**Kick-off: heavy-lift cargo drone**

Contractors who build and repair huts, masts and avalanche barriers need to move material where no road goes, and helicopter hours are hard to book. We'll build them a battery-powered multirotor that carries its load on a sling. Plan for 50 aircraft a year. This is a premium product: safety and lifting ability come before price, but special tooling has to earn its keep at that number.

What it has to do:

- Carry a payload of 200 kg. Full thrust must reach at least 1.4 times the loaded take-off weight.
- Stay under 500 kg at take-off, all included.
- Fly on the customers' four battery packs: 255 x 200 x 200 mm each, 83 kg for the set, 67 V nominal and 75 V full.
- Work from a clearing 6 m across, measured over everything that turns.
- Pack down by hand, without tools or loose parts, to 2.4 x 2.4 m on the floor and 2.2 m high, for a box trailer.
- Let the ground crew hook on while it stands, with at least 500 mm under the hook. The pilot releases the load from a distance. The sling may swing 25 degrees any way without touching the aircraft.
- Come down under control after any one motor fails, and hold its heading while the load swings.
- Survive a rough landing without payload but with packs: twice its weight downward or, separately, its own weight sideways.
- Work in light rain and dust, and at 40 °C in still air.
- Have an arming control that stops every rotor whatever the flight computer does.

Crews repair it on site. A damaged arm must come off and a new one go on with hand tools.

Processes and suppliers are open.

# The design

**What has to be lifted**

Payload and packs are 283 kg before I draw anything. I budget 122 kg for the aircraft without packs, but the parts add up to about 140.8 kg and the leads to another 20. Take-off is therefore 200 + 83 + 140.8 + 20 = 443.8 kg. I size everything at a round 440 kg, or 4,316 N.

A motor failure must not take away a whole corner, so every lifting point needs two motors. Sixteen rotors side by side on one ring would do it too. With 1,422 mm propellers and the same gap between tips, that ring is about 9.2 m over the tips, and the clearing is 6 m. Eight arms with one larger motor each would fit, but a dead motor leaves a dead arm. I choose eight arms with an upper and a lower rotor on each. The rotor axes lie on a 1,980 mm radius, so neighbours are 1,515 mm apart and their tips clear by 93 mm, less about 6 mm where two rotors lean toward each other. Over the discs the aircraft measures 3,960 + 1,422 = 5,382 mm.

Each pod lifts 4,316 / 8 = 540 N in loaded hover. I cap the total battery current at 2,000 A, where I expect 860 N a pod. That 860 N is the load case for all the structure outboard of the body. One pod alone at full speed can reach 540 x (2,550 / 1,880)² = 993 N, so the arm and fold stresses below can rise by 15%.

The motors are bought wound stators and magnet rings, rated at 20 N m and 38 N m peak. Hover asks 18.5 N m at 1,880 rpm, and the current limit about 29 N m. The hover margin is only 8%, but a larger motor would add its weight sixteen times. As my hover power is optimistic, that margin may not exist, so the motors need a higher continuous rating, set by running one pod on a stand at an eighth of the heavier aircraft's take-off weight. The take-off limit leaves 500 - 443.8 = 56.2 kg to pay for it. Each shaft runs in two 6003 bearings. The one at the pod is held between a shoulder and a circlip, so it takes thrust both ways, which the inverted lower motor needs.

**Holding the heading**

Large slow rotors give little yaw torque. I lean each rotor 3 degrees about its arm, so that its thrust helps its own reaction torque. At 270 N a rotor this adds 270 x sin 3° x 1.98 m = 28 N m to the 18.5 N m already there. The two rotors of a pod lean opposite ways, so their side forces cancel in steady hover. The pod frame becomes a wedge, and turning every second one over gives both hands from one part.

**Getting 4 m into a trailer**

The arms must fold. Folding down is out: the hinge would sit about 740 mm above the ground, and the pod is 1,040 mm beyond it. Taking the arms off means unplugging power leads at every site. So they fold upward by 110 degrees at a 940 mm radius, past vertical, where they lean on a stop. Folded, the aircraft is about 2.10 m over the hinges and 1.95 m high.

The fold carries 860 N x 1.04 m = 894 N m if I ignore the arm's own weight. Two 12 mm pins 106 mm apart turn that into 8.4 kN each, or 37 MPa in double shear. The upper pin is the hinge. The lower is a ball-lock pin that comes out by hand, and a 5 mm catch pin holds the folded arm. Both hand pins hang on lanyards. One hinge half, turned end over end, serves both sides.

The arm tubes are 70 mm 7075 aluminium, with 2 mm walls outboard and 2.5 mm inboard. At the root socket's mouth the moment is 860 x 1.335 = 1,148 N m, which gives 133 MPa in the inner tube. Carbon tubes and plates would be lighter. I take aluminium because it drills, taps and repairs plainly, and I pay for it in the weight overrun above.

**The body and the hook**

Each inner tube sits in a root socket at the rim and a split clamp at a 340 mm radius. If the socket took no moment, the clamp would see 860 x (1,980 - 556) / 216 = 5.7 kN. The 3 mm top plate and 2 mm bottom plate stand 90 mm apart, and dowels in the sockets carry the arms' push and pull into them. Eight 2.5 mm side walls are the shear webs that pass the hook's load from the two arms that hold the load beam to the other six.

The load beam is a bent 5 mm channel in 5052, 75 mm deep at the middle, hung from clamp bolts 680 mm apart. At full thrust the payload pulls 200 x 9.81 x 1.6 = 3.1 kN. That makes 530 N m and about 38 MPa at mid-span. The electric release is bought, with a 500 kg working load.

**Standing over a load**

The cage is welded 6061 tube. Its height leaves 584 mm under the release. The packs could hang under the belly, but the sling needs that room, so they lie in two trays at the sides. With the sling 30 degrees off vertical, its centreline passes the nearest tray tube by about 12 mm. At 25 degrees it clears by about 40 mm.

Legs, struts and the low and middle rails have 5 mm walls, the other tubes 2 mm. The sideways landing decides this, since welding softens 6061 to a yield of about 115 MPa. Stronger motors may bring the aircraft without payload up to 500 - 200 = 300 kg, and 3 mm walls would then see about 142 MPa.

**Current, heat and leads**

Hover draws about 1,000 A. Two tinned copper bars in a closed box between the plates share it out, with a 150 A fuse and a keyed socket for each controller. The bars' field spoils the compass, so heading comes from two satellite receivers whose antennas are about 680 mm apart.

Each controller sits on a pod's flank, close to its motor, and loses perhaps 70 W in hover. A plain lid offers too little surface. I cut 14 upright channels, 3.5 mm wide and 20 mm deep, into the case. Their sides alone give 14 x 2 x 0.020 x 0.106 = 0.059 m². At 30 W/m²K that is a rise of about 40 K.

All arm leads run inside the tubes. They pass 53 mm below the hinge pin, so folding asks for 53 x 1.92 rad = 102 mm of extra length, which a loose coil in the outer tube pays out.

**Making fifty a year**

Hinge halves run to 800 a year and pod frames to 400, enough for an extruded profile each, sawn and then machined. Motor bases and lids are turned and milled. Plates, gussets and bars are laser-cut, and cage tubes are sawn and, except for the skids, notched. The white dome is thermoformed and the power box printed, because neither justifies an injection mould. Blades, release, avionics, plugs and fasteners are bought.

The cage is welded first, then drilled at its flanges and painted. The floor with the power box goes on it, then arm roots, walls, deck, hook beam and avionics. The arms follow and plug into the power box through two hand holes in the belly. To change an arm, the crew unplugs it there, takes off one clip and pulls the pins. Propellers go on after the motors' directions are proved.

**Check against the brief**

- Payload of 200 kg and 1.4 times thrust: 8 x 860 / 4,316 = 1.59 by calculation, to be tested. It draws 500 A from each pack. Ideal hover power for one disc at 540 N is about 6.4 kW, and I count on 7.3 kW at the shafts of a pod. That is optimistic, and thin mountain air will cost more. Stronger motors that took all the spare 56.2 kg would bring the ratio down to 6,880 / 4,905 = 1.40, so the full thrust measured on the stand must cap their weight.
- Take-off under 500 kg: met at 443.8 kg as drawn, though my own empty budget is missed by about 39 kg. The stronger motors must fit into the 56.2 kg left.
- Customers' packs: they fit; two take 255 x 400 mm in a tray 272 x 410 mm inside, strapped down. Whether each can give 250 A in hover and 500 A at full thrust isn't shown; the buyer has to tell us. Flight time follows from their capacity at about 67 kW.
- Clearing of 6 m: met, 5.38 m.
- Packed size: met, 2.10 m across against 2.4 and 1.95 m high against 2.2, with no tools or loose parts. The force to lift an arm by hand still has to be worked out, with the stronger motors.
- Hook: met, with 584 mm below it when shut and 521 mm below its open jaw against 500 asked, remote release and 25 degrees of swing. A thick sling would touch near 30 degrees.
- One motor out: to be tested. The partner must work hard at once, and its controller is rated for only 120 A continuously. Holding 540 N alone would take about 2 x 87 = 174 A, so how the other pods share the lift must be worked out first.
- Heading: to be tested with a swinging load.
- Rough landing: to be tested. At 300 kg I estimate at most 91 MPa at the welds for the downward case. For the sideways one, 5 mm walls make even the struts 27% stronger in bending than 3 mm would, which gives 142 / 1.27 = 112 MPa, against 115. The sideways case is the structure's weakest point: it sees about 91 MPa at the 243.8 kg drawn, but at 300 kg almost nothing is left. Before release each weld must be calculated at the final weight, and its tube enlarged if it passes 115 MPa.
- Rain and dust: to be tested. Controller plugs, dome and power box are sealed; the motors are open and rely on varnish and bearing lips.
- 40 °C: to be tested in a tethered hover. The air speed at the fins is a guess, and slow air could push the cases past 100 °C. If it does, the channels must grow; the windings and the closed power box must be measured too.
- Arming control: not met yet, and to be tested. The switch opens the return of all sixteen throttle signals, and each controller must stop when its signal is lost. It doesn't cut battery power; only pulling the pack plugs does. Nobody can reach it on the deck while the rotors turn, so a relay with its own radio link must open the same return from outside the discs; what it does if that link drops in flight has to be worked out. The model below still lacks this relay and the stronger motors, and both hold up its release.
- Arm change on site: met from the fold outward, with hand tools. A bent inner tube means taking the deck off. That isn't shown to work on site, so its steps and tools must be laid down and tried.
- Cost and special tooling: not costed. Whether the two extrusion dies and the dome's mould earn their keep at 50 a year must be settled before they are ordered.

design.py (build123d, millimetres) builds the pieces and their assembly, and ends with product, the parts list, where each made piece names the folder of its shop programs. Its other words: bodies: what moves as one, the first standing still; joins: how the copies of a body hold; joints: a tree, each at 0 in the pose drawn; stops: copies that meet at the end of a range; cables: drawn only; order: each copy with the way it comes from, and how far; show: about six seconds of the product at work; carries: the load of its use; yearly: how many are made in a year; spec: the ratings, loads, sizes and flows of such a product; drives: what moves each axis; tools: tool points with their payload; balances: it walks, flies, swims or balances. Part 1 of 3:

FILE: design.py
"""Heavy-lift octocopter: eight folding arms, sixteen coaxial rotors, 200 kg of payload."""

import functools
import math

from build123d import *


# Layout
ARMS = 8
ARM_Z = 790
FOLD_R = 940
ROTOR_R = 1980
ROTOR_LEAN = 3
NOSE = 247.5
UPPER_AZIMUTH = (100, 70, 81, 88, 94, 90, 94, 83)
LOWER_AZIMUTH = (92, 90, 85, 95, 90, 92, 97, 70)
BLADE_SET = {10: -18, 13: 6, 23: -4, 24: 10}

# Threads: pitch and clearance hole
PITCH = {3: 0.5, 4: 0.7, 5: 0.8, 6: 1, 8: 1.25, 12: 1, 40: 1.5}
CLEAR = {3: 3.4, 4: 4.5, 5: 5.5, 6: 6.6, 8: 9}

# Body
BODY_R = 612
BODY_H = 90
CORNER_X = 594
TOP_T = 3
BOTTOM_T = 2
WALL_T = 2.5  # the walls are the body's shear webs: they pass the hook's load from arm to arm
WALL_END_Y = 44
WALL_SCREW = (5, 10)  # ISO 7380, grade 10.9: diameter, length
WALL_TAP = 9
WALL_SCREW_IN = 10
WALL_SCREW_Z = (-34, 0, 34)
WINDOW_SIDES = (22.5, 112.5, 157.5, 202.5, 292.5, 337.5)
WINDOW = (484, 98, 240, 25)  # from the centre, depth, length, corner radius
PORT_SIDES = (22.5, 112.5, 157.5, 202.5, 292.5)
PORT = (375, 44, 64, 14)
STRAP_SLOT = (330, 46, 14)  # from the centre, length, width
HATCH = (164, 248, 15)  # under the dome: across, along, corner radius
HAND_HOLE = (161, 90, 216, 25)  # in the belly, under the feed plugs
BELLY_WINDOW = (435, 110, 190, 25)
PILLAR_RING = 270
HATCH_PILLARS = ((106, 0), (106, 142), (40, 175))  # in each quarter: they keep the deck from buckling
PILLAR_D = 10
PILLAR_TAP = 10
POST_AT = (548, 40)  # cover posts: from the centre, to each side
POST_H = 45
POST_STUD = 10

# Root sockets and clamps
ROOT_X = 592
ROOT_COLLAR = 53
ROOT_WING = (28, 124)  # depth, width
ROOT_BLOCK = (57, 80)
ROOT_FILLET = 3
ROOT_SCREWS = ((-20, 50), (-48, 31))
ROOT_TAP = 12
ROOT_DOWEL = (-36, 25)  # two in each face carry the arm's push and pull into the plates
DOWEL = (10, 18, 14)  # ISO 2338: diameter, length, depth in the socket
DOWEL_PRESS = 0.02  # in the socket
DOWEL_PLAY = 0.03
DOWEL_RECESS = (12, 2.5)
ROOT_PIN_X = 33
CLAMP_R = 340
CLAMP = (12, 102)  # thickness, width
CLAMP_BOLT_Y = 43
CLAMP_GAP = 0.5

# Arms
TUBE_D = 70
INNER_WALL = 2.5
OUTER_WALL = 2
TUBE_START = 325
SOCKET_BORE = 70.2
SLEEVE_D = 80
PIN_HOLE_D = CLEAR[4]
LEAD_IN = 0.5
EDGE_BUSH = (3, 10, 2)  # wall, spigot, flange
SLACK = (24, 3, 200, 150)  # the leads' coil in the outer tube: radius, turns, from the fold, from the rotor
CONDUIT = (34, 100, 150)  # round the leads in the fold: diameter, reach into the inner and the outer tube

# Fold
SLEEVE_L = 110
SLEEVE_PIN_X = 80
SHOULDER = 18
WAY_D = 52
WAY_EDGE = 3
RELIEF = (12, 1)  # at the lugs' roots: width, depth and radius
FLANGE_D = 92
BUTTRESS = (21, 44)  # the cone behind the flange: where it leaves the sleeve, its greatest radius
LUG_BACK = 18
LUG_R = 12
LUG_Z = 53
LUG_PLAY = 0.5
FORK_W = 59
FORK_GAP = 30.3
TONGUE_W = 29.7
HORN_HEEL = 4  # the horn's landing flat runs from here to the catch pin
CATCH_AT = (13, 7.5)  # the catch pin, which holds the folded arm: behind and below the hinge pin
CATCH_D = 5
CATCH_HOLE = 5.1
CATCH_PULL = 70
FOLD_ANGLE = 110
PIN_D = 12
PIN_PLAY = 0.04
PIN_HEAD = (18, 3)
PIN_END = 4
CLIP = (10, 20, 1.2)  # DIN 6799: groove, outside, thickness
BUSH_D = 15
BUSH_BORE = 12.03  # closes to 12 as it is pressed in
BUSH_PRESS = 0.04
BUSH_CHAMFER = 0.3
LOCK_GRIP = 60
LOCK_PLAY = 0.08
LOCK_PULL = 75

# Pod
POD = (92, 88, 150)  # along the arm, across, between the motor seats
POD_SIDE = 5
POD_DECK = 8
POD_FILLET = 10
POD_SCREW = (38, 6)  # from the middle, below the seat
POD_TAP = 12
POD_WINDOW = (56, 84, 10)
LEAD_HOLE = (33, 16, 36, 5)  # it passes the motor's plug: from the shaft, length, width, corner radius
SOCKET_FLANGE = 6
SOCKET_L = 62
SOCKET_RIDGE = (40, 71)  # width of the sloping faces, their greatest height
SOCKET_SPIGOT = 4
SOCKET_WAY_D = 62
SOCKET_PIN_X = 92

# Motor controller
ESC = (74, 106, 33)
ESC_R = 10
ESC_EDGE = 4
ESC_WALL = 2.5
ESC_END = 4
ESC_GROOVES = (4, 5, 2, 1.5)  # between the ribs of each end: count, pitch, width, depth
ESC_GROOVE_Z = 8
ESC_CHANNELS = (14, 5, 3.5, 20)  # between the cooling fins, upright in the rotors' wash: count, pitch, width, depth
ESC_FLANGE = (128, 3)
ESC_FLANGE_R = 5
ESC_SCREW = (30, 58)
ESC_BOARD = (64, 96, 1.6)
ESC_BOARD_Z = 7
ESC_SOCKET_Z = -5
ESC_SOCKETS = {"Feed plug": (-18, -14, 90), "Motor plug": (9, 3, 0)}  # place and turn: the leads of a pod's two controllers pass each other
ESC_CAPACITORS = ((-19.5, 33), (-6.5, 33), (6.5, 33), (19.5, 33), (6.5, -33), (19.5, -33))  # they stand in the pod's window
NOSES = {"Feed plug": (32, 12), "Motor plug": (30, 11)}  # keyed: one end round, one square
NOSE_L = 10
NOSE_SEAL = 0.06  # so much larger than its socket
GRIP_L = 22
POLE_PITCH = 9
FEED_BEND = 24  # radius of the supply leads behind their plug
PHASE_BENDS = (((11, 4, 21), 31), ((22, 8, 24), 35), ((29, 14, 27), 11))  # where each phase lead has turned toward its motor, and its lean
LAMP = (11, 56, 28)
LAMP_Z = 17
LAMP_STEM = 5
LAMP_STEM_Z = 6  # it enters the case under the fins' floor

# Motor: heights from its seat on the pod
BELL_D = 140
BASE_FLOOR = 4
BASE_D = 98
BASE_RIM = 3
BASE_BOSS = (42, 8)  # diameter, spigot's length
BASE_PCD = 65
BASE_SLOT = (24, 24, 11)  # width, from the shaft, height
BASE_SLOT_R = 7
SEAT_LEAD = 0.3
STATOR_PLAY = 0.06
RING_PLAY = 0.06
BEARING = (17, 35, 10)  # 6003-2RS
BEARING_RING = 22.8
BEARING_SEAT_D = 35.02  # H7: the ring at the pod is bonded behind a circlip, the other slides on a wave spring
JOURNAL_D = 17.01  # k6, ground
JOURNAL_RELIEF_D = 16.9
JOURNAL_SHORT = 0.5  # so that the cap clamps both inner rings and their spacer
BEARING_STEP_D = 31
BEARING_FOOT = -3
BEARING_TOP = 40
BOSS_TOP = 39
BEARING_SPACER = (17.2, 21)
CIRCLIP = (37, 30, 1.5, 1.6)  # DIN 472 for a 35 mm bore: groove, inside, thickness, groove's width
PRELOAD_SPRING = (30, 34.6, 2)  # bore, outside, fitted height; 3.5 free
STATOR = (94, 130, 13, 37)  # bore, outside, from, to
COIL = (51, 63, 7.5, 6)  # from and to radius, width, overhang
SLOTS = 36
MAGNETS = 42
MAGNET = (2, 8)
RING = (2.5, 5, 41)  # wall, from, to
LID_UNDER = 52
LID_TOP = 56
LID_FLAT_R = 30
LID_EDGE = (67, 52, 50)  # where the cone ends, and the top of the rim
LID_INSIDE = (65.5, 49)
LID_SPIGOT = 3.5
LID_BOSS = (18, 8)  # it centres the propeller
LID_ACCESS_D = 11  # under the hub, for the motor screws
BELL_SCREW = (10, 9)  # ISO 10642 M4: length, head
VENTS = 12
VENT = (40, 82, 43, 5)  # arc's diameter and centre, from, height
SHAFT_NECK = (21, 0.5)  # the flange runs so close over the sliding bearing that it shields it from rain
SHAFT_FLANGE_D = 42
SPIGOT = (14, 28)  # it guides the bell before the magnets reach the stator
SPIGOT_PLAY = 0.03
SHAFT_TAP = 16
CAP = (22, 3)

# Propeller, 56 x 20 inch
HUB_PCD = 31
HUB_W = 36
HUB_BLOCK = 49
HUB_FOOT = 3
HUB_ARM = 12
HUB_PLATE_T = 4
PIVOT_R = 43
PIVOT_HOLE = 10
PIVOT_BOLT = (9.98, 20, 8, 13, 16, 7)  # ISO 7379: diameter and length of the shoulder, of the thread and of the head
WASHER = (30, 10.4, 1)
DISC_SPRING = (10.2, 20, 0.7)  # DIN 2093 C 20: bore, outside, fitted height; 1.15 free, 240 N
ROOT_W = 34
ROOT_T = 11
NECK = 22
BLADE_BORE = 10.03
# Blade sections: distance from the bolt, leading edge, trailing edge, pitch angle, thickness, camber, fullness
BLADE_ROWS = (
    (NECK, ROOT_W / 2, -ROOT_W / 2, 0, ROOT_T, 0, 1),
    (36, 18, -20, 3, 11, 0, 0.8),
    (54, 22, -31, 10, 11, 1, 0.4),
    (78, 28, -46, 16, 11, 2.5, 0.1),
    (110, 32, -59, 19, 11, 3.5, 0),
    (155, 34, -64, 18.5, 11, 4, 0),
    (220, 34, -62, 16, 10, 4, 0),
    (300, 32, -56, 13.5, 9, 3.5, 0),
    (390, 29, -48, 11.5, 7.5, 3, 0),
    (480, 25, -40, 9.5, 6.5, 2.5, 0),
    (555, 21, -35, 8, 5.5, 2, 0),
    (610, 17, -32, 7.5, 4.5, 1.5, 0),
    (645, 11, -30, 7, 3.5, 1, 0),
    (668, 0, -29, 7, 2, 1, 0),
)
BLADE_EDGES = (1.6, 0.8)  # thickness at the leading and the trailing edge

# Cage
CAGE_Y = 420
CAGE_TOP_X = 395
CAGE_LEAN = 10.5
CAGE_WALL = 2
HEAVY_WALL = 5  # legs, struts, low and middle rails: their welds bear 1 g sideways at 300 kg
LEG_D = 28
RAIL_D = 25
STRUT_D = 22
SKID_D = 30
SKID_L = 980
FOOT = (40, 55, 15)  # diameter, length, closed end
FOOT_STRETCH = 1
RAIL_Z = {"Low rail": 54, "Middle rail": 320, "Top rail": 590}
SIDE_RAIL_Z = (346, 564)
TRAY_X = 190
NOTCH_PLAY = 0.125
VENT_D = 3
GUSSET = (50, 3, 5)  # leg, thickness, blunt ends
FLANGE_GUSSET = 40
LEG_FLANGE = (66, 126, 5)
LEG_FLANGE_X = 566
RADAR_PLATE = (-425, -180, 64, 3)  # from, to, height, thickness
RADARS = {"Obstacle radar": (-364, 110, 135, 40), "Terrain radar": (-212, 64, 70, 68)}  # place, width, height, depth
RADAR_LENS = (48, 8)  # under the terrain radar, looking down past the low rail
RADAR_SCREW = (22, 14)  # to each side, below the unit's top
RADAR_TOP = 278

# Pack trays: each takes two packs of 255 x 200 x 200, clear of the sling's 30 degree cone
PACK_TRAY = (414, 22, 2)  # length, height, thickness
PACK_TRAY_BEND = 2
PACK_TRAY_LEDGE = 26
PACK_TRAY_CORNER = 7  # the end lips stop so far from the sides
STRAP = (25, 1.2)
BUCKLE = (42, 32, 10)

# Load beam and cargo release
BEAM = (720, 120, 75, 30)  # length, width, depth in the middle and at the ends
BEAM_T = 5
BEAM_BEND = 6.5
BEAM_FLAT = 120
HOOK_BOLT = (15.98, 120, 12, 18, 24, 11)  # ISO 7379, as PIVOT_BOLT
HOOK_WASHER = (13, 24, 2.5)  # ISO 7089
HOOK_HOLE = (16.3, 35)  # diameter, below the web's top
HOOK_EYE = (40, 40)  # diameter, width
HOOK_PLAY = 0.5
HOOK_CASE = (92, 66, 48)  # length, height, its middle below the eye
JAW = (68, 18, 14, 112)  # between its pivot and its latch, depth, thickness, below the eye
JAW_SADDLE = (22, 3)  # radius, depth
JAW_OPEN = 75
SPACER_D = 25
SPACER_WALL = 4

# Power box: a tub between the plates, shut by the deck and the dome. Heights are from its floor
BOX = (184, 320, 12)  # inside: across, along, corner radius
BOX_WALL = 3
BOX_RIM = 8
BAR_T = 6
BUSBAR = (40, 246)  # plus
RETURN_BAR = (160, 280, 20)  # minus: a frame, and the width of its sides
RETURN_Z = 52
INSULATOR_AT = (12, 85)
INSULATOR_H = 20
INSULATOR_STUD = 12
FEED_Y = (20, 46, 72, 98)
FEED_Z = 30
FEED_NOSE = (12, 16, 38)  # length, width, height
FEED_FLANGE = (2, 22)
TERMINAL_TAP = 12
FUSE_X = 13
FUSE = (30, 12, 1, 13, 8)  # between its holes, width, tabs' thickness, body's length and height
LUG_PALM = 18
LUG_T = 3
LUG_L = 36
LUG_BARREL = 14
LUG_X = 11
LUG_Y = 114
TAP_Y = (33, 59)  # the avionics' lugs on the plus and on the minus bar
TAP_LUGS = {"Fused lug": (9, 40), "Ring lug": (5, 18)}  # barrel's diameter, reach
TAP_PALM = 11
TAP_T = 1
CAPTIVE_WASHER = (12, 1.5)
GROMMET = (16, 12)  # hole, bore

# Pack leads and signals
BOARD = (180, 76, 1.6, 12)  # length, width, thickness, cut corners
BOARD_X = -132
BOARD_POST = (8, 6)  # height, stud
BOARD_POST_AT = (72, 27)
BOARD_PORTS = {
    "inlet A": (-8, -16), "inlet B": (8, -16), "throttles A": (-40, 24), "throttles B": (40, 24), "controller": (0, 24),
    "supply A": (-82, 12), "supply B": (82, 14), "radio": (-82, -8), "switch": (82, 4), "hook": (82, -6), "radar": (82, -16),
}
DECK_GROMMETS = ((-128, -106), (128, 106))
PACK_LEAD = (78, 528)  # beside the nose's middle, from the centre
PACK_LEAD_D = 12
PACK_PAIR = 7
PLUG_Z = 120
PLUG = (36, 18, 36)
BOOT_L = 95
GLAND = (40, 46, 30, 10)  # M40 x 1.5: thread, across flats, height, thread's length
GLAND_NUT = (50, 6)
BELLY_GROMMET = (12, 6)  # hole, bore
RADAR_LEAD_D = 4
LOOM_D = 6
PHASE_D = 7
TIE = (1.2, 4.8)
TIE_Z = (675, 450)
RADAR_HOLE = (-310, -400)
HOOK_LEAD_HOLE = (-170, -145)
HOOK_LEAD_LOOP = (-70, -135, 105)  # where the lead hangs clear under the load beam: x, y, below the belly

# Dome and what it covers
DOME_R = 210
DOME_RIM_R = 224
DOME_H = 122
DOME_DRAFT = 20
DOME_WALL = 2
DOME_FILLET = (14, 16)  # upright edges, top edge
DOME_PANEL = (104, 58, 14, 114)  # sunk in each face: width at its foot and at its head, from and to up the slope
DOME_PANEL_DEPTH = 4
DOME_PANEL_RAMPS = (10, 10, 20)  # at the sides, the foot and the head
DOME_PANEL_R = 8
DOME_SCREW = (200.5, 40)  # from the centre, to each side
GASKET = (5, 15)  # foam: free thickness, width under the dome
DOME_SPACER = (3.2, 6, 3.5)  # bore, outside, height: the gasket is squeezed to this
TRAY = (130, 60, 3)
TRAY_AT = (130, 0)
DAMPER = (12, 12)
DAMPER_AT = (57, 20)
CONTROLLER = (72, 48, 22)
CONTROLLER_FEET = (41, 17)
MODULES = {"Radio": (80, 40, 24), "Receiver": (50, 40, 16)}
MODULE_AT = (("Radio", 0, 149), ("Receiver", -38, -149), ("Receiver", 38, -149))
MODULE_EAR = 6
SWITCH_AT = (0, -530)
LAMPS_AT = ((350, 0), (374, 0), (398, 0))
PUCK_AT = (-140, 505)
WHIP_AT = (45, 270)
CAMERA_AT = (0, -495)
CAMERA_SCREW = 24


def sin(a):
    return math.sin(math.radians(a))


def cos(a):
    return math.cos(math.radians(a))


def tan(a):
    return math.tan(math.radians(a))


def polar(r, a):
    return (r * cos(a), r * sin(a))


def turned(x, y, a):
    return (x * cos(a) - y * sin(a), x * sin(a) + y * cos(a))


def corners(x, y):
    return [(x, y), (-x, y), (-x, -y), (x, -y)]


def bolt_circle(pcd):
    return [polar(pcd / 2, a) for a in (45, 135, 225, 315)]


def tangents(circles):
    """A band drawn anticlockwise from circle to circle (x, y, radius): where it leaves each, where it meets the next, and its outward angle."""
    runs = []
    for (x, y, r), (u, v, s) in zip(circles, circles[1:]):
        out = math.degrees(math.atan2(v - y, u - x) - math.acos((r - s) / math.hypot(u - x, v - y)))
        runs.append(((x + r * cos(out), y + r * sin(out)), (u + s * cos(out), v + s * sin(out)), out))
    return runs


def leg_x(z):
    return CAGE_TOP_X + (LEG_TOP - z) * tan(CAGE_LEAN)


HALF_SIDE = 180 / ARMS
ARM_ANGLES = [360 / ARMS * k for k in range(ARMS)]
SIDE_ANGLES = [a + HALF_SIDE for a in ARM_ANGLES]
DECK_TURN = NOSE - 270
FLOOR_Z = ARM_Z - BODY_H / 2
BELLY_Z = FLOOR_Z - BOTTOM_T
DECK_Z = ARM_Z + BODY_H / 2 + TOP_T
WALL_N = BODY_R * cos(HALF_SIDE) - WALL_T
WALL_L = 2 * (BODY_R * sin(HALF_SIDE) - WALL_END_Y / cos(HALF_SIDE))
WALL_SCREW_T = WALL_L / 2 - WALL_SCREW_IN
ROOT_HOLES = [(x, s * y) for x, y in ROOT_SCREWS for s in (1, -1)]
ROOT_DOWELS = [(ROOT_DOWEL[0], s * ROOT_DOWEL[1]) for s in (1, -1)]
INNER_L = FOLD_R - SHOULDER - TUBE_START
OUTER_L = ROTOR_R - POD[0] / 2 - FOLD_R - SHOULDER
LEG_TOP = BELLY_Z - LEG_FLANGE[2]
SKID_Z = FOOT[0] / 2
LEG_L = (LEG_TOP - SKID_Z) / cos(CAGE_LEAN)
STRUT_L = (SIDE_RAIL_Z[0] - SKID_Z) / cos(CAGE_LEAN)
BLADE_Z = HUB_FOOT + HUB_ARM + WASHER[2] + ROOT_T / 2
HUB_H = BLADE_Z + ROOT_T / 2 + WASHER[2] + DISC_SPRING[2]
PIVOT_SEAT_Z = HUB_H + HUB_PLATE_T - PIVOT_BOLT[1]
BEARING_GAP = (BEARING_FOOT + BEARING[2], BEARING_TOP - BEARING[2])
BELL_SCREWS = [(HUB_PCD / 2, 0), (-HUB_PCD / 2, 0)]
LID_ACCESS = [(BASE_PCD / 2, 0), (-BASE_PCD / 2, 0)]
STOP_REACH = math.hypot(PIVOT_R - HUB_BLOCK / 2, HUB_W / 2)
BLADE_SWING = round(180 - math.degrees(math.atan2(HUB_W / 2, PIVOT_R - HUB_BLOCK / 2) + math.asin(ROOT_W / 2 / STOP_REACH)), 1)
BOX_H = BODY_H - DOME_SPACER[2]
PLUS_Z = INSULATOR_H + BAR_T
RETURN_X = (RETURN_BAR[0] - RETURN_BAR[2]) / 2
FEED_AT = sorted((p for y in FEED_Y for p in corners(BOX[0] / 2, y)), key=lambda p: math.atan2(p[1], p[0]) % math.tau)
FEED_TERMINALS = ((FUSE_X + FUSE[0] - BOX[0] / 2, PLUS_Z), (RETURN_X - BOX[0] / 2, RETURN_Z))  # plus and minus: from the wall, height
PACK_LUGS = [[(s * x, -e * LUG_Y) for e in (1, -1) for s in (-e, e)] for x in (LUG_X, RETURN_X)]  # plus, minus
TAPS = [[(x, e * y) for e in (1, -1)] for x, y in zip((0, -RETURN_X), TAP_Y)]  # plus, minus
LUG_HEIGHTS = (PLUS_Z, RETURN_Z + BAR_T)
BOARD_HOLES = [*corners(*BOARD_POST_AT), (0, 0)]
PACK_HOLES = [turned(s * PACK_LEAD[0], -PACK_LEAD[1], DECK_TURN + a) for a in (0, 180) for s in (-1, 1)]
POD_HOLES = [(s * POD_SCREW[0], e * (POD[2] / 2 + s * POD_SCREW[0] * tan(ROTOR_LEAN) - POD_SCREW[1])) for s in (1, -1) for e in (1, -1)]
POD_SEATS = [Pos(0, 0, POD[2] / 2) * Rot(ROTOR_LEAN, 0, 0), Pos(0, 0, -POD[2] / 2) * Rot(180 - ROTOR_LEAN, 0, 0)]
DOME_HOLES = [turned(DOME_SCREW[0], s * DOME_SCREW[1], a) for a in SIDE_ANGLES for s in (1, -1)]
BELOW = (Align.CENTER, Align.CENTER, Align.MAX)
ABOVE = (Align.CENTER, Align.CENTER, Align.MIN)


def on_deck(x, y):
    return turned(x, y, DECK_TURN)


# Holes of the two plates: {diameter: places}, plain and tapped
ARM_HOLES = [turned(x, y, a) for a in ARM_ANGLES for x, y in [(ROOT_X + x, y) for x, y in ROOT_HOLES] + [(CLAMP_R, CLAMP_BOLT_Y), (CLAMP_R, -CLAMP_BOLT_Y)]]
DOWEL_HOLES = [turned(ROOT_X + x, y, a) for a in ARM_ANGLES for x, y in ROOT_DOWELS]
PILLAR_HOLES = [polar(PILLAR_RING, a) for a in WINDOW_SIDES] + [on_deck(*p) for at in HATCH_PILLARS for p in dict.fromkeys(corners(*at))]
INSULATOR_HOLES = [on_deck(*p) for p in corners(*INSULATOR_AT)]
POST_HOLES = [turned(POST_AT[0], s * POST_AT[1], a) for a in WINDOW_SIDES for s in (1, -1)]
PILLAR_PLACES = PILLAR_HOLES + POST_HOLES
DAMPER_HOLES = [on_deck(TRAY_AT[0] - y, TRAY_AT[1] + x) for x, y in corners(*DAMPER_AT)]
BOARD_POSTS = [on_deck(BOARD_X + y, -x) for x, y in BOARD_HOLES]
MODULE_HOLES = [on_deck(x + s * (MODULES[name][0] + MODULE_EAR + 2) / 2, y) for name, x, y in MODULE_AT for s in (1, -1)]
CAMERA_HOLES = [on_deck(CAMERA_AT[0] + s * CAMERA_SCREW, CAMERA_AT[1]) for s in (1, -1)]
TOP_TAPPED = {3: DOME_HOLES + DAMPER_HOLES + MODULE_HOLES + BOARD_POSTS}
BOTTOM_HOLES = {CLEAR[6]: ARM_HOLES, CLEAR[4]: PILLAR_PLACES + INSULATOR_HOLES + CAMERA_HOLES, GLAND[0] + 0.5: PACK_HOLES,
                BELLY_GROMMET[0]: [RADAR_HOLE, HOOK_LEAD_HOLE], 14: [on_deck(*CAMERA_AT)], DOWEL[0] + DOWEL_PLAY: DOWEL_HOLES}
TOP_HOLES = {CLEAR[6]: ARM_HOLES, CLEAR[4]: PILLAR_PLACES, 12.5: [on_deck(*SWITCH_AT), on_deck(*PUCK_AT)], 8.5: [on_deck(*p) for p in (*LAMPS_AT, WHIP_AT)],
             GROMMET[0]: [on_deck(*p) for p in DECK_GROMMETS], DOWEL[0] + DOWEL_PLAY: DOWEL_HOLES}


def drilled(d, depth):
    """A hole down from each current location."""
    Cylinder(d / 2, depth, align=BELOW, mode=Mode.SUBTRACT)


def tapped(d, depth):
    """A blind thread, with the tap drill three pitches deeper."""
    drilled(d, depth)
    drilled(d - PITCH[d], depth + 3 * PITCH[d])


def round_holes(table):
    for d, places in table.items():
        with Locations(*places):
            Circle(d / 2, mode=Mode.SUBTRACT)


def windows(size, angles):
    out, depth, length, radius = size
    with Locations(*[Rot(0, 0, a) * Pos(out, 0) for a in angles]):
        RectangleRounded(depth, length, radius, mode=Mode.SUBTRACT)


def hull(circles):
    """What a band encloses that is drawn anticlockwise round the circles (x, y, radius)."""
    points = [p for *ends, _ in tangents([*circles, circles[0]]) for p in ends]
    with BuildSketch(mode=Mode.PRIVATE) as shape:
        Polygon(*dict.fromkeys(points), align=None)
        for x, y, r in circles:
            if r:
                with Locations((x, y)):
                    Circle(r)
    return shape.sketch


def band(circles, thickness):
    return hull([(x, y, r + thickness) for x, y, r in circles]) - hull(circles)


def border(length, width, radius, side):
    """A rim of the given width round a rectangle with round corners."""
    with BuildSketch(mode=Mode.PRIVATE) as rim:
        RectangleRounded(length + 2 * side, width + 2 * side, radius + side)
        RectangleRounded(length, width, radius, mode=Mode.SUBTRACT)
    return rim.sketch


def keyed(length, width):
    """A plug's section: round at one end and square at the other."""
    with BuildSketch(mode=Mode.PRIVATE) as section:
        SlotOverall(length, width)
        Rectangle(length / 2, width, align=(Align.MIN, Align.CENTER))
    return section.sketch


def half_section(points):
    """The half section (radius, height) of a turned piece."""
    return Plane.XZ * Face(Wire.make_polygon(points))


# ---------------------------------------------------------------- Body


def plate_outline():
    y = (BODY_R - CORNER_X) / tan(HALF_SIDE)
    return [turned(CORNER_X, s * y, a) for a in ARM_ANGLES for s in (-1, 1)]


def make_bottom_plate():
    with BuildPart() as plate:
        with BuildSketch():
            Polygon(*plate_outline(), align=None)
            windows(BELLY_WINDOW, WINDOW_SIDES)
            windows(HAND_HOLE, (DECK_TURN, DECK_TURN + 180))
            round_holes(BOTTOM_HOLES)
        extrude(amount=BOTTOM_T)
    return plate.part


def make_top_plate():
    with BuildPart() as plate:
        with BuildSketch():
            Polygon(*plate_outline(), align=None)
            windows(WINDOW, WINDOW_SIDES)
            windows(PORT, PORT_SIDES)
            RectangleRounded(*HATCH, rotation=DECK_TURN, mode=Mode.SUBTRACT)
            with Locations(*[Rot(0, 0, a) * Pos(STRAP_SLOT[0], 0) for a in (NOSE, NOSE - 180)]):
                SlotOverall(*STRAP_SLOT[1:], rotation=90, mode=Mode.SUBTRACT)
            round_holes(TOP_HOLES)
            round_holes(TOP_TAPPED)
        extrude(amount=TOP_T)
    return plate.part


def make_side_wall():
    with BuildPart() as wall:
        with BuildSketch():
            Rectangle(WALL_L, BODY_H - 0.4)
            round_holes({CLEAR[WALL_SCREW[0]]: [(s * WALL_SCREW_T, z) for s in (1, -1) for z in WALL_SCREW_Z]})
        extrude(amount=WALL_T)
    return wall.part


def root_outline():
    """The root socket seen from above, without its collar: the walls lie on its two slanted faces."""
    vertex = WALL_N / cos(HALF_SIDE) - ROOT_X
    wing, block = ROOT_WING[1] / 2, ROOT_BLOCK[1] / 2
    half = [(0, vertex / tan(HALF_SIDE)), (vertex - wing * tan(HALF_SIDE), wing), (-ROOT_WING[0], wing), (-ROOT_WING[0], block), (-ROOT_BLOCK[0], block)]
    return half + [(x, -y) for x, y in reversed(half)]


def wall_screw_seats():
    """On the root socket: a place for each wall screw, with z out of the wall."""
    return [Pos(-ROOT_X, 0, z) * Rot(0, 0, s * HALF_SIDE) * Pos(WALL_N, -s * WALL_SCREW_T) * Rot(0, 90, 0) for s in (1, -1) for z in WALL_SCREW_Z]


def dowel_seats():
    return [Pos(x, y, e * BODY_H / 2) * Rot(90 - 90 * e, 0, 0) for e in (1, -1) for x, y in ROOT_DOWELS]


def make_root_socket():
    with BuildPart() as socket:
        with BuildSketch() as plan:
            Polygon(*root_outline(), align=None)
            fillet([v for v in plan.vertices() if abs(v.X + ROOT_WING[0]) < 0.01 and abs(v.Y) < ROOT_BLOCK[1] / 2 + 0.01], ROOT_FILLET)
        extrude(amount=BODY_H / 2, both=True)
        with BuildSketch(Plane.YZ):
            Circle(SLEEVE_D / 2)
        extrude(amount=ROOT_COLLAR)
        with Locations(Plane.YZ.offset(ROOT_COLLAR)):
            drilled(SOCKET_BORE, ROOT_COLLAR + ROOT_BLOCK[0])
        chamfer(socket.edges().group_by(Axis.X)[-1], LEAD_IN)
        with Locations(*[Pos(x, y, e * BODY_H / 2) * Rot(90 - 90 * e, 0, 0) for x, y in ROOT_HOLES for e in (1, -1)]):
            tapped(6, ROOT_TAP)
        with Locations(*dowel_seats()):
            drilled(DOWEL[0] - DOWEL_PRESS, DOWEL[2] + LEAD_IN)
        with Locations(*wall_screw_seats()):
            tapped(WALL_SCREW[0], WALL_TAP)
        with Locations((ROOT_PIN_X, 0, SLEEVE_D / 2)):
            drilled(4, 10)
    return socket.part


def make_clamp_half():
    with BuildPart() as clamp:
        with BuildSketch(Plane.YZ):
            with Locations((0, CLAMP_GAP)):
                Rectangle(CLAMP[1], BODY_H / 2 - CLAMP_GAP, align=(Align.CENTER, Align.MIN))
            Circle(TUBE_D / 2, mode=Mode.SUBTRACT)
        extrude(amount=CLAMP[0] / 2, both=True)
        with Locations((0, CLAMP_BOLT_Y, BODY_H / 2), (0, -CLAMP_BOLT_Y, BODY_H / 2)):
            drilled(CLEAR[6], BODY_H / 2)
    return clamp.part


def make_pillar():
    with BuildPart() as pillar:
        Cylinder(PILLAR_D / 2, BODY_H, align=ABOVE)
        chamfer(pillar.edges().filter_by(GeomType.CIRCLE), LEAD_IN)
        with Locations(Pos(0, 0, BODY_H), Rot(180, 0, 0)):
            tapped(4, PILLAR_TAP)
    return pillar.part


def beam_holes():
    return {CLEAR[6]: corners(CLAMP_R, CLAMP_BOLT_Y), 9: [(y, -x) for x, y in INSULATOR_HOLES + PILLAR_HOLES if abs(x) < BEAM[1] / 2]}


def make_load_beam():
    length, width, deep, shallow = BEAM
    with BuildPart() as beam:
        with BuildSketch(Plane.YZ):
            with Locations((0, -deep)):
                RectangleRounded(width, 2 * deep, BEAM_BEND + BEAM_T)
                RectangleRounded(width - 2 * BEAM_T, 2 * (deep - BEAM_T), BEAM_BEND, mode=Mode.SUBTRACT)
        extrude(amount=length / 2, both=True)
        with BuildSketch(Plane.XZ):
            Polygon((-length / 2, 1), (-length / 2, -shallow), (-BEAM_FLAT / 2, -deep), (BEAM_FLAT / 2, -deep), (length / 2, -shallow), (length / 2, 1), align=None)
            round_holes({HOOK_HOLE[0]: [(0, -HOOK_HOLE[1])]})
        extrude(amount=width, both=True, mode=Mode.INTERSECT)
        for d, places in beam_holes().items():
            with Locations(*places):
                drilled(d, BEAM_T)
    return beam.part


SPACER_L = (BEAM[1] - HOOK_EYE[1]) / 2 - BEAM_T - HOOK_PLAY


def make_hook_spacer():
    with BuildPart() as spacer:
        with BuildSketch():
            Circle(SPACER_D / 2)
            Circle(SPACER_D / 2 - SPACER_WALL, mode=Mode.SUBTRACT)
        extrude(amount=SPACER_L)
    return spacer.part


# ---------------------------------------------------------------- Arms


def tube_pins(name):
    """Clocking holes of an arm tube: (distance from its inner end, angle about it from the top)."""
    if name == "inner":
        return [(ROOT_X + ROOT_PIN_X - TUBE_START, 0), *[(FOLD_R - SLEEVE_PIN_X - TUBE_START, a) for a in (0, 180)]]
    return [*[(SLEEVE_PIN_X - SHOULDER, a) for a in (0, 180)], *[(ROTOR_R - SOCKET_PIN_X - FOLD_R - SHOULDER, a) for a in (90, 270)]]


def arm_tube(length, wall, pins):
    with BuildPart() as tube:
        with BuildSketch(Plane.YZ):
            Circle(TUBE_D / 2)
            Circle(TUBE_D / 2 - wall, mode=Mode.SUBTRACT)
        extrude(amount=length)
        with Locations(*[Rot(a, 0, 0) * Pos(x, 0, TUBE_D / 2) for x, a in pins]):
            drilled(PIN_HOLE_D, 2 * wall)
    return tube.part


def make_inner_tube():
    return arm_tube(INNER_L, INNER_WALL, tube_pins("inner"))


def make_outer_tube():
    return arm_tube(OUTER_L, OUTER_WALL, tube_pins("outer"))


FLAT_Z = LUG_Z - LUG_R - LUG_PLAY  # in the fork it is the horn's stop, milled to 0.03 from the pins' holes, so that the catch pin goes in


def fork_circles():
    """The fork's outline, as (x, z, radius)."""
    return [(0, LUG_Z, LUG_R), (-LUG_BACK, LUG_Z, 0)]


def tongue_circles():
    """The tongue's outline. When the arm is folded its horn lands on the other half's flat, and the catch pin passes through the horn's nose."""
    nose, heel = turned(*CATCH_AT, -FOLD_ANGLE), turned(HORN_HEEL, LUG_R + LUG_PLAY, -FOLD_ANGLE)
    return [(-LUG_BACK, -LUG_Z, 0), (nose[0], nose[1] - LUG_Z, LUG_R + LUG_PLAY - CATCH_AT[1]), (heel[0], heel[1] - LUG_Z, 0), (0, -LUG_Z, LUG_R)]


CATCH_HOLES = [(-CATCH_AT[0], LUG_Z - CATCH_AT[1]), tongue_circles()[1][:2]]


def make_hinge_half():
    """Sleeve toward -x, fork above, tongue below. Turned end over end, it is its own mate, and the two meet face to face with the lock's holes in line."""
    fork, tongue = hull(fork_circles()), hull(tongue_circles())
    with BuildPart() as half:
        with BuildSketch(Plane.YZ):
            Circle(SLEEVE_D / 2)
        extrude(amount=-SLEEVE_L)
        with BuildSketch(Plane.YZ):
            Circle(FLANGE_D / 2)
            Rectangle(FLANGE_D, 2 * FLAT_Z, mode=Mode.INTERSECT)
        extrude(amount=-BUTTRESS[0])
        with BuildSketch(Plane.XZ):
            add(fork)
            with Locations((0, LUG_Z)):
                Rectangle(BUTTRESS[0], LUG_Z - TUBE_D / 2 + 5, align=(Align.MAX, Align.MAX))
        extrude(amount=FORK_W / 2, both=True)
        with Locations((0, 0, FLAT_Z)):
            Box(4 * LUG_R, FORK_GAP, 3 * LUG_R, align=ABOVE, mode=Mode.SUBTRACT)
        with BuildSketch(Plane.XZ):
            add(tongue)
            with Locations((0, -LUG_Z)):
                Rectangle(BUTTRESS[0], LUG_Z - TUBE_D / 2, align=(Align.MAX, Align.MIN))
        extrude(amount=TONGUE_W / 2, both=True)
        with BuildSketch():
            Polygon((-BUTTRESS[0], SLEEVE_D / 2), (-LUG_BACK, BUTTRESS[1]), (-LUG_BACK, SLEEVE_D), (-BUTTRESS[0], SLEEVE_D), align=None)
        revolve(axis=Axis.X, mode=Mode.SUBTRACT)
        with BuildSketch(Plane.XZ):
            with Locations(*[(RELIEF[1], s * (LUG_Z - LUG_R - RELIEF[0] / 2)) for s in (1, -1)]):
                RectangleRounded(4 * RELIEF[1], RELIEF[0], RELIEF[1])
        extrude(amount=FLANGE_D, both=True, mode=Mode.SUBTRACT)
        with Locations(Plane.YZ):
            CounterSinkHole(WAY_D / 2, WAY_D / 2 + WAY_EDGE, SLEEVE_L, 90)
        with Locations(Plane.YZ.offset(-SHOULDER)):
            drilled(SOCKET_BORE, SLEEVE_L)
        chamfer(half.edges().group_by(Axis.X)[0], LEAD_IN)
        with BuildSketch(Plane.XZ):
            with Locations((0, LUG_Z)):
                Circle(PIN_D / 2)
            with Locations((0, -LUG_Z)):
                Circle(BUSH_D / 2)
            with Locations(*CATCH_HOLES):
                Circle(CATCH_HOLE / 2)
        extrude(amount=FORK_W, both=True, mode=Mode.SUBTRACT)
        with Locations(*[Rot(a, 0, 0) * Pos(-SLEEVE_PIN_X, 0, SLEEVE_D / 2) for a in (0, 180)]):
            drilled(4, 10)
    return half.part


BUSH_L = TONGUE_W - 0.2


def make_hinge_bush():
    with BuildPart() as bush:
        Cylinder((BUSH_D + BUSH_PRESS) / 2, BUSH_L)
        chamfer(bush.edges().filter_by(GeomType.CIRCLE), BUSH_CHAMFER)
        Hole(BUSH_BORE / 2)
    return bush.part


PIN_GRIP = FORK_W + 0.6
PIN_GROOVE = CLIP[2] + 0.1
PIN_L = PIN_GRIP + PIN_GROOVE + PIN_END


def make_hinge_pin():
    r, head = (PIN_D - PIN_PLAY) / 2, PIN_HEAD[0] / 2
    with BuildPart() as pin:
        revolve(half_section([
            (0, PIN_HEAD[1]), (head - LEAD_IN, PIN_HEAD[1]), (head, PIN_HEAD[1] - LEAD_IN), (head, 0), (r, 0), (r, -PIN_GRIP), (CLIP[0] / 2, -PIN_GRIP),
            (CLIP[0] / 2, -PIN_GRIP - PIN_GROOVE), (r, -PIN_GRIP - PIN_GROOVE), (r, 1 - PIN_L), (r - 1, -PIN_L), (0, -PIN_L)]), Axis.Z)
    return pin.part


# ---------------------------------------------------------------- Pods


def pod_outline(side=0, deck=0):
    """The wedge across the arm, as (y, z): each motor seat leans ROTOR_LEAN."""
    y = POD[1] / 2 - side
    return [(s * y, e * (POD[2] / 2 - deck + s * y * tan(ROTOR_LEAN))) for s, e in ((1, 1), (-1, 1), (-1, -1), (1, -1))]


def pod_section():
    with BuildSketch() as room:
        Polygon(*pod_outline(POD_SIDE, POD_DECK), align=None)
        fillet(room.vertices(), POD_FILLET)
    with BuildSketch() as section:
        Polygon(*pod_outline(), align=None)
        add(room.sketch, mode=Mode.SUBTRACT)
    return section.sketch


def make_pod_frame():
    with BuildPart() as frame:
        extrude(Plane.YZ * pod_section(), amount=POD[0] / 2, both=True)
        for seat in POD_SEATS:
            with Locations(seat):
                drilled(BASE_BOSS[0] + 0.1, POD_DECK + 2)
                with Locations(*bolt_circle(BASE_PCD)):
                    drilled(6, POD_DECK + 2)
            with BuildSketch(Plane(seat)):
                with Locations((LEAD_HOLE[0], 0)):
                    RectangleRounded(*LEAD_HOLE[1:])
            extrude(amount=-POD_DECK - 2, mode=Mode.SUBTRACT)
        with BuildSketch(Plane.XZ):
            RectangleRounded(*POD_WINDOW)
        extrude(amount=POD[1], both=True, mode=Mode.SUBTRACT)
        with Locations(*[Rot(a, 0, 0) * Pos(x, z, POD[1] / 2) for a in (90, -90) for x, z in corners(*ESC_SCREW)]):
            drilled(4, POD_SIDE + 3)
        with Locations(*[Pos(-POD[0] / 2, y, z) * Rot(0, -90, 0) for y, z in POD_HOLES]):
            tapped(5, POD_TAP)
    return frame.part


def socket_ridge():
    """The pod socket's body seen from the arm: the sleeve, with flanks that run tangent to it up to the two sloping faces."""
    w, h, r = SOCKET_RIDGE[0] / 2, SOCKET_RIDGE[1], SLEEVE_D / 2
    y, z = polar(r, math.degrees(math.atan2(h, w) - math.acos(r / math.hypot(w, h))))
    with BuildSketch() as ridge:
        Circle(r)
        Polygon((y, z), (w, h), (-w, h), (-y, z), (-y, -z), (-w, -h), (w, -h), (y, -z), align=None)
    return ridge.sketch


SOCKET_SPIGOT_D = POD[1] - 2 * POD_SIDE - 0.6
SOCKET_NOSE_Z = SLEEVE_D / 2 + 1


def make_pod_socket():
    """x = 0 is the face that bears on the pod frame."""
    with BuildPart() as socket:
        extrude(Plane.YZ * socket_ridge(), amount=-SOCKET_L)
        with BuildSketch(Plane.XZ):
            slope = [(0, SOCKET_RIDGE[1]), (-SOCKET_FLANGE, SOCKET_RIDGE[1]), (-SOCKET_L, SOCKET_NOSE_Z)]
            Polygon(*slope, *[(x, -z) for x, z in reversed(slope)], align=None)
        extrude(amount=POD[1], both=True, mode=Mode.INTERSECT)
        with BuildSketch(Plane.YZ):
            Polygon(*pod_outline(), align=None)
            round_holes({CLEAR[5]: POD_HOLES})
        extrude(amount=-SOCKET_FLANGE)
        with BuildSketch(Plane.YZ):
            Circle(SOCKET_SPIGOT_D / 2)
        extrude(amount=SOCKET_SPIGOT)
        with Locations(Plane.YZ.offset(SOCKET_SPIGOT)):
            drilled(SOCKET_WAY_D, SOCKET_L)
        with Locations(Plane.YZ):
            drilled(SOCKET_BORE, SOCKET_L)
        chamfer(socket.edges().filter_by(GeomType.CIRCLE).filter_by(lambda e: abs(e.radius - SOCKET_BORE / 2) < 0.01).group_by(Axis.X)[0], LEAD_IN)
        with Locations(*[Rot(a, 0, 0) * Pos(POD[0] / 2 - SOCKET_PIN_X, 0, SLEEVE_D / 2) for a in (90, 270)]):
            drilled(4, 10)
    return socket.part


ESC_GROOVE_LEVELS = [ESC_GROOVE_Z + n * ESC_GROOVES[1] for n in range(ESC_GROOVES[0])]
ESC_FIN_ROOT = ESC[2] - ESC_CHANNELS[3]
ESC_POCKET = ESC_FIN_ROOT - ESC_WALL


def make_controller_case():
    """The controller's heat sink. Open toward the pod, on z = 0; the lamp is at +x."""
    length, width, height = ESC
    with BuildPart() as case:
        with BuildSketch():
            RectangleRounded(length, width, ESC_R)
        extrude(amount=height)
        fillet(case.edges().group_by(Axis.Z)[-1], ESC_EDGE)
        with BuildSketch():
            RectangleRounded(length, ESC_FLANGE[0], ESC_FLANGE_R)
            round_holes({CLEAR[4]: corners(*ESC_SCREW)})
        extrude(amount=ESC_FLANGE[1])
        with BuildSketch():
            RectangleRounded(length - 2 * ESC_WALL, width - 2 * ESC_END, ESC_R - ESC_WALL)
        extrude(amount=ESC_POCKET, mode=Mode.SUBTRACT)
        with Locations((0, 0, ESC_FIN_ROOT)):
            with GridLocations(ESC_CHANNELS[1], 0, ESC_CHANNELS[0], 1):
                Box(ESC_CHANNELS[2], width, ESC_CHANNELS[3], align=ABOVE, mode=Mode.SUBTRACT)
        with Locations(*[(0, s * width / 2, z) for z in ESC_GROOVE_LEVELS for s in (1, -1)]):
            Box(length, 2 * ESC_GROOVES[3], ESC_GROOVES[2], align=ABOVE, mode=Mode.SUBTRACT)
        with Locations(Pos(length / 2, 0, LAMP_STEM_Z) * Rot(0, 90, 0)):
            drilled(LAMP_STEM + 0.1, 2 * ESC_WALL)
    return case.part

# ---------------------------------------------------------------- Motors


def make_motor_base():
    boss, seat, step = BASE_BOSS[0] / 2, BEARING_SEAT_D / 2, BEARING_STEP_D / 2
    rim, low, spring, groove = (STATOR[0] - STATOR_PLAY) / 2, -BASE_BOSS[1], BEARING_GAP[1] - PRELOAD_SPRING[2], BEARING_FOOT - CIRCLIP[3]
    with BuildPart() as base:
        revolve(half_section([
            (seat + SEAT_LEAD, low), (boss - LEAD_IN, low), (boss, low + LEAD_IN), (boss, 0), (BASE_D / 2, 0), (BASE_D / 2, STATOR[2]), (rim, STATOR[2]),
            (rim, STATOR[3] - LEAD_IN), (rim - LEAD_IN, STATOR[3]), (STATOR[0] / 2 - BASE_RIM, STATOR[3]), (STATOR[0] / 2 - BASE_RIM, BASE_FLOOR),
            (boss, BASE_FLOOR), (boss, BOSS_TOP), (seat + SEAT_LEAD, BOSS_TOP), (seat, BOSS_TOP - SEAT_LEAD), (seat, spring), (step, spring),
            (step, BEARING_GAP[0]), (seat, BEARING_GAP[0]), (seat, BEARING_FOOT), (CIRCLIP[0] / 2, BEARING_FOOT), (CIRCLIP[0] / 2, groove), (seat, groove), (seat, low + SEAT_LEAD)]), Axis.Z)
        # Cooling slots; the outer one lets the phase leads out
        with BuildSketch():
            with PolarLocations(BASE_SLOT[1] + BASE_D / 4, 4):
                RectangleRounded(BASE_D / 2, BASE_SLOT[0], BASE_SLOT_R)
        extrude(amount=BASE_SLOT[2], mode=Mode.SUBTRACT)
        with Locations(*[(x, y, BASE_FLOOR) for x, y in bolt_circle(BASE_PCD)]):
            drilled(CLEAR[6], BASE_FLOOR)
    return base.part


def make_motor_shaft():
    r, relief, neck, flange, spigot = JOURNAL_D / 2, JOURNAL_RELIEF_D / 2, SHAFT_NECK[0] / 2, SHAFT_FLANGE_D / 2, (SPIGOT[0] - SPIGOT_PLAY) / 2
    low, under, top = BEARING_FOOT + JOURNAL_SHORT, BEARING_TOP + SHAFT_NECK[1], LID_UNDER + SPIGOT[1]
    with BuildPart() as shaft:
        revolve(half_section([
            (0, low), (r - LEAD_IN, low), (r, low + LEAD_IN), (r, BEARING_GAP[0]), (relief, BEARING_GAP[0]), (relief, BEARING_GAP[1]), (r, BEARING_GAP[1]), (r, BEARING_TOP),
            (neck, BEARING_TOP), (neck, under), (flange, under), (flange, LID_UNDER), (spigot, LID_UNDER), (spigot, top - 2 * LEAD_IN), (spigot - 2 * LEAD_IN, top), (0, top)]), Axis.Z)
        with Locations(Pos(0, 0, low) * Rot(180, 0, 0)):
            tapped(8, SHAFT_TAP)
        for d, places in ((5, bolt_circle(HUB_PCD)), (4, BELL_SCREWS)):
            with Locations(*[(x, y, LID_UNDER) for x, y in places]):
                drilled(d, LID_UNDER - under)
    return shaft.part


def make_bearing_spacer():
    with BuildPart() as spacer:
        Cylinder(BEARING_SPACER[1] / 2, BEARING_GAP[1] - BEARING_GAP[0], align=ABOVE)
        Hole(BEARING_SPACER[0] / 2)
    return spacer.part


def make_shaft_cap():
    with BuildPart() as cap:
        Cylinder(CAP[0] / 2, CAP[1], align=ABOVE)
        Hole(8.4 / 2)
    return cap.part


def make_motor_lid():
    out, spigot, foot = BELL_D / 2, (BELL_D - RING_PLAY) / 2 - RING[0], RING[2] - LID_SPIGOT
    bore, boss, top = SPIGOT[0] / 2, (LID_BOSS[0] - SPIGOT_PLAY) / 2, LID_TOP + LID_BOSS[1]
    with BuildPart() as lid:
        revolve(half_section([
            (bore, LID_UNDER + LEAD_IN), (bore + LEAD_IN, LID_UNDER), (LID_FLAT_R, LID_UNDER), LID_INSIDE, (LID_INSIDE[0], foot), (spigot - SEAT_LEAD, foot), (spigot, foot + SEAT_LEAD),
            (spigot, RING[2]), (out, RING[2]), (out, LID_EDGE[2]), LID_EDGE[:2], (LID_FLAT_R, LID_TOP), (boss, LID_TOP), (boss, top - LEAD_IN), (boss - LEAD_IN, top), (bore, top)]), Axis.Z)
        with Locations((0, 0, VENT[2])):
            with PolarLocations(VENT[1], VENTS):
                Cylinder(VENT[0] / 2, VENT[3], align=ABOVE, mode=Mode.SUBTRACT)
        for d, places in ((CLEAR[5], bolt_circle(HUB_PCD)), (LID_ACCESS_D, LID_ACCESS)):
            with Locations(*[(x, y, LID_TOP) for x, y in places]):
                drilled(d, LID_TOP - RING[2])
        with Locations(*[(x, y, LID_TOP) for x, y in BELL_SCREWS]):
            CounterSinkHole(CLEAR[4] / 2, BELL_SCREW[1] / 2, LID_TOP - LID_UNDER, 90)
    return lid.part


# ---------------------------------------------------------------- Propellers


def make_propeller_hub():
    with BuildPart() as hub:
        Box(HUB_BLOCK, HUB_W, HUB_H, align=ABOVE)
        with BuildSketch(Plane.XY.offset(HUB_FOOT)):
            SlotCenterToCenter(2 * PIVOT_R, HUB_W)
        extrude(amount=HUB_ARM)
        with Locations(Rot(180, 0, 0)):
            CounterSinkHole(LID_BOSS[0] / 2, LID_BOSS[0] / 2 + LEAD_IN, HUB_H, 90)
        with Locations(*bolt_circle(HUB_PCD)):
            Hole(CLEAR[5] / 2)
        # Each blade bolt is tightened on its shoulder, which stands in a counterbore
        with Locations(*[(s * PIVOT_R, 0, HUB_FOOT + HUB_ARM) for s in (1, -1)]):
            drilled(PIVOT_HOLE, HUB_FOOT + HUB_ARM - PIVOT_SEAT_Z)
            drilled(PIVOT_BOLT[2], HUB_ARM)
    return hub.part


def make_hub_plate():
    with BuildPart() as plate:
        with BuildSketch():
            SlotCenterToCenter(2 * PIVOT_R, HUB_W)
            round_holes({CLEAR[5]: bolt_circle(HUB_PCD), PIVOT_HOLE: [(PIVOT_R, 0), (-PIVOT_R, 0)], SPIGOT[0]: [(0, 0)]})
        extrude(amount=HUB_PLATE_T)
    return plate.part


def make_blade_washer():
    with BuildPart() as washer:
        Cylinder(WASHER[0] / 2, WASHER[2], align=ABOVE)
        Hole(WASHER[1] / 2)
    return washer.part


def blade_curves(x, lead, trail, pitch, thick, camber, full):
    """Points on the back and on the face of one section, from the leading to the trailing edge."""
    back, face = [], []
    for u in (0, 0.04, 0.12, 0.25, 0.4, 0.6, 0.8, 1):
        y = lead + (trail - lead) * u
        edge = BLADE_EDGES[0] + (BLADE_EDGES[1] - BLADE_EDGES[0]) * u
        height = edge + (thick - edge) * (full + (1 - full) * 2.6 * math.sqrt(u) * (1 - u))
        middle = y * tan(pitch) + 4 * camber * u * (1 - u) - camber / 2
        back.append((x, y, middle + height / 2))
        face.append((x, y, middle - height / 2))
    return back, face


def blade_section(row):
    back, face = blade_curves(*row)
    steps = [0, 0.08, 0.17, 0.29, 0.43, 0.61, 0.8, 1]
    return Wire([Edge.make_spline(back, parameters=steps), Edge.make_line(back[-1], face[-1]), Edge.make_spline(face[::-1], parameters=[1 - s for s in steps[::-1]]), Edge.make_line(face[0], back[0])])


@functools.cache
def make_blade_ccw():
    # Bought from the propeller's maker: carbon laminate, with a solid root round a steel bush
    with BuildPart() as blade:
        with BuildSketch():
            Circle(ROOT_W / 2)
            Rectangle(NECK, ROOT_W, align=(Align.MIN, Align.CENTER))
        extrude(amount=ROOT_T / 2, both=True)
        add(Solid.make_loft([blade_section(row) for row in BLADE_ROWS]))
        Hole(BLADE_BORE / 2, ROOT_T)
    return blade.part


def make_blade_cw():
    with BuildPart() as blade:
        add(make_blade_ccw())
        mirror(about=Plane.XZ, mode=Mode.REPLACE)
    return blade.part


# ---------------------------------------------------------------- Cage


def cage_tube(d, wall, length, notches=(), vent=True):
    """A tube along x about the origin. Each notch: (end, diameter of the tube that it sits on, that tube's lean from z toward the middle)."""
    with BuildPart() as tube:
        with BuildSketch(Plane.YZ):
            Circle(d / 2)
            Circle(d / 2 - wall, mode=Mode.SUBTRACT)
        extrude(amount=length / 2, both=True)
        for end, mate, lean in notches:
            with Locations(Pos(end * length / 2, 0) * Rot(0, -end * lean, 0)):
                Cylinder(mate / 2 + NOTCH_PLAY, 3 * d, mode=Mode.SUBTRACT)
        if vent:
            with Locations(Pos(0, 0, -d / 2) * Rot(180, 0, 0)):
                drilled(VENT_D, 2 * wall)
    return tube.part


def cross_rail(name, wall):
    return cage_tube(RAIL_D, wall, 2 * leg_x(RAIL_Z[name]), [(e, LEG_D, CAGE_LEAN) for e in (1, -1)])


def make_low_rail():
    return cross_rail("Low rail", HEAVY_WALL)


def make_middle_rail():
    return cross_rail("Middle rail", HEAVY_WALL)


def make_top_rail():
    return cross_rail("Top rail", CAGE_WALL)


def make_side_rail():
    return cage_tube(RAIL_D, CAGE_WALL, 2 * CAGE_Y, [(e, LEG_D, 0) for e in (1, -1)])


def make_tray_tube():
    return cage_tube(STRUT_D, CAGE_WALL, 2 * CAGE_Y, [(e, RAIL_D, 0) for e in (1, -1)])


def make_strut():
    return cage_tube(STRUT_D, HEAVY_WALL, STRUT_L, [(-1, SKID_D, 0), (1, RAIL_D, 0)])


def make_skid():
    return cage_tube(SKID_D, CAGE_WALL, SKID_L, vent=False)


def make_leg():
    """From the skid's axis at the origin along x to its mitred top."""
    with BuildPart() as leg:
        with BuildSketch(Plane.YZ):
            Circle(LEG_D / 2)
            Circle(LEG_D / 2 - HEAVY_WALL, mode=Mode.SUBTRACT)
        extrude(amount=LEG_L + LEG_D)
        split(bisect_by=Plane((LEG_L, 0, 0), z_dir=(cos(CAGE_LEAN), -sin(CAGE_LEAN), 0)), keep=Keep.BOTTOM)
        Cylinder(SKID_D / 2 + NOTCH_PLAY, 2 * LEG_D, mode=Mode.SUBTRACT)
        with Locations(Pos(LEG_L / 2, 0, -LEG_D / 2) * Rot(180, 0, 0)):
            drilled(VENT_D, 2 * HEAVY_WALL)
    return leg.part


def gusset_outline(angle, leg):
    """A web in the corner between two tubes, clipped at the weld and blunt at its ends."""
    blunt = GUSSET[2]
    return [(2 * blunt, 0), (leg, 0), (leg, blunt), turned(leg, -blunt, angle), polar(leg, angle), polar(2 * blunt, angle)]


def gusset(angle, leg=GUSSET[0]):
    with BuildPart() as web:
        with BuildSketch():
            Polygon(*gusset_outline(angle, leg), align=None)
        extrude(amount=GUSSET[1] / 2, both=True)
    return web.part


def make_square_gusset():
    return gusset(90)


def make_leaning_gusset():
    return gusset(90 - CAGE_LEAN)


def make_flange_gusset():
    return gusset(90 + CAGE_LEAN, FLANGE_GUSSET)


def make_leg_flange():
    """Its origin is the root socket's, whose four lower screws hold it."""
    with BuildPart() as flange:
        with BuildSketch():
            with Locations((LEG_FLANGE_X - ROOT_X, 0)):
                RectangleRounded(*LEG_FLANGE[:2], 12)
            round_holes({CLEAR[6]: ROOT_HOLES})
        extrude(amount=LEG_FLANGE[2])
        with Locations(*[(x, y, LEG_FLANGE[2]) for x, y in ROOT_DOWELS]):
            drilled(*DOWEL_RECESS)
    return flange.part


PACK_TRAY_X = (TRAY_X - STRUT_D / 2, leg_x(SIDE_RAIL_Z[0]) - RAIL_D / 2)
PACK_TRAY_Z = RAIL_Z["Middle rail"] + STRUT_D / 2
PACK_TRAY_W = PACK_TRAY_X[1] - PACK_TRAY_X[0]
PACK_Y = (PACK_TRAY[0] - PACK_TRAY_LEDGE) / 4


def pack_tray_windows(mode=Mode.ADD):
    with Locations((0, PACK_Y), (0, -PACK_Y)):
        RectangleRounded(PACK_TRAY_W - 2 * PACK_TRAY_LEDGE, 2 * PACK_Y - PACK_TRAY_LEDGE, 20, mode=mode)


def make_pack_tray():
    # It lies on a tray tube and is welded to it and to the side rail; its four lips stop the packs
    length, height, t = PACK_TRAY
    outer, end_lip = PACK_TRAY_BEND + t, PACK_TRAY_W - 2 * PACK_TRAY_CORNER
    with BuildPart() as tray:
        for plane, span, reach in ((Plane.XZ, PACK_TRAY_W, length - 2 * PACK_TRAY_CORNER), (Plane.YZ, length, end_lip)):
            with BuildSketch(plane):
                with Locations((0, height)):
                    RectangleRounded(span, 2 * height, outer)
                    RectangleRounded(span - 2 * t, 2 * (height - t), PACK_TRAY_BEND, mode=Mode.SUBTRACT)
                Rectangle(span, 2 * height, mode=Mode.INTERSECT)
            extrude(amount=reach / 2, both=True)
        with BuildSketch():
            pack_tray_windows()
        extrude(amount=t, mode=Mode.SUBTRACT)
    return tray.part


RADAR_PLATE_TOP = RAIL_Z["Middle rail"] - RAIL_D / 2
RADAR_HOLES = [(x + s * RADAR_SCREW[0], RADAR_TOP - RADAR_SCREW[1]) for x, *_ in RADARS.values() for s in (1, -1)]


def make_radar_plate():
    start, end, height, thickness = RADAR_PLATE
    with BuildPart() as plate:
        with BuildSketch() as outline:
            with Locations((start, 0)):
                Rectangle(end - start, height, align=(Align.MIN, Align.MAX))
            fillet(outline.vertices().group_by(Axis.Y)[0], 8)
            round_holes({CLEAR[4]: [(x, z - RADAR_PLATE_TOP) for x, z in RADAR_HOLES]})
        extrude(amount=thickness / 2, both=True)
    return plate.part


# ---------------------------------------------------------------- Electrics and dome

BUSBAR_TAPPED = [p for y in FEED_Y for p in corners(FUSE_X, y)] + PACK_LUGS[0] + TAPS[0]
RETURN_TAPPED = PACK_LUGS[1] + TAPS[1]
RETURN_HOLES = [(math.copysign(RETURN_X, x), y) for x, y in FEED_AT]
FEEDS = [Pos(x, y) * Rot(0, 0, 0 if x > 0 else 180) for x, y in FEED_AT]
LUGS = [Pos(x, y, z) * Rot(0, 0, math.copysign(90, y)) for places, z in zip(PACK_LUGS, LUG_HEIGHTS) for x, y in places]
LEAD_SEATS = [lug * Pos(BOX[1] / 2 - LUG_Y, 0, LUG_BARREL / 2) * Rot(0, 90, 0) for lug in LUGS]
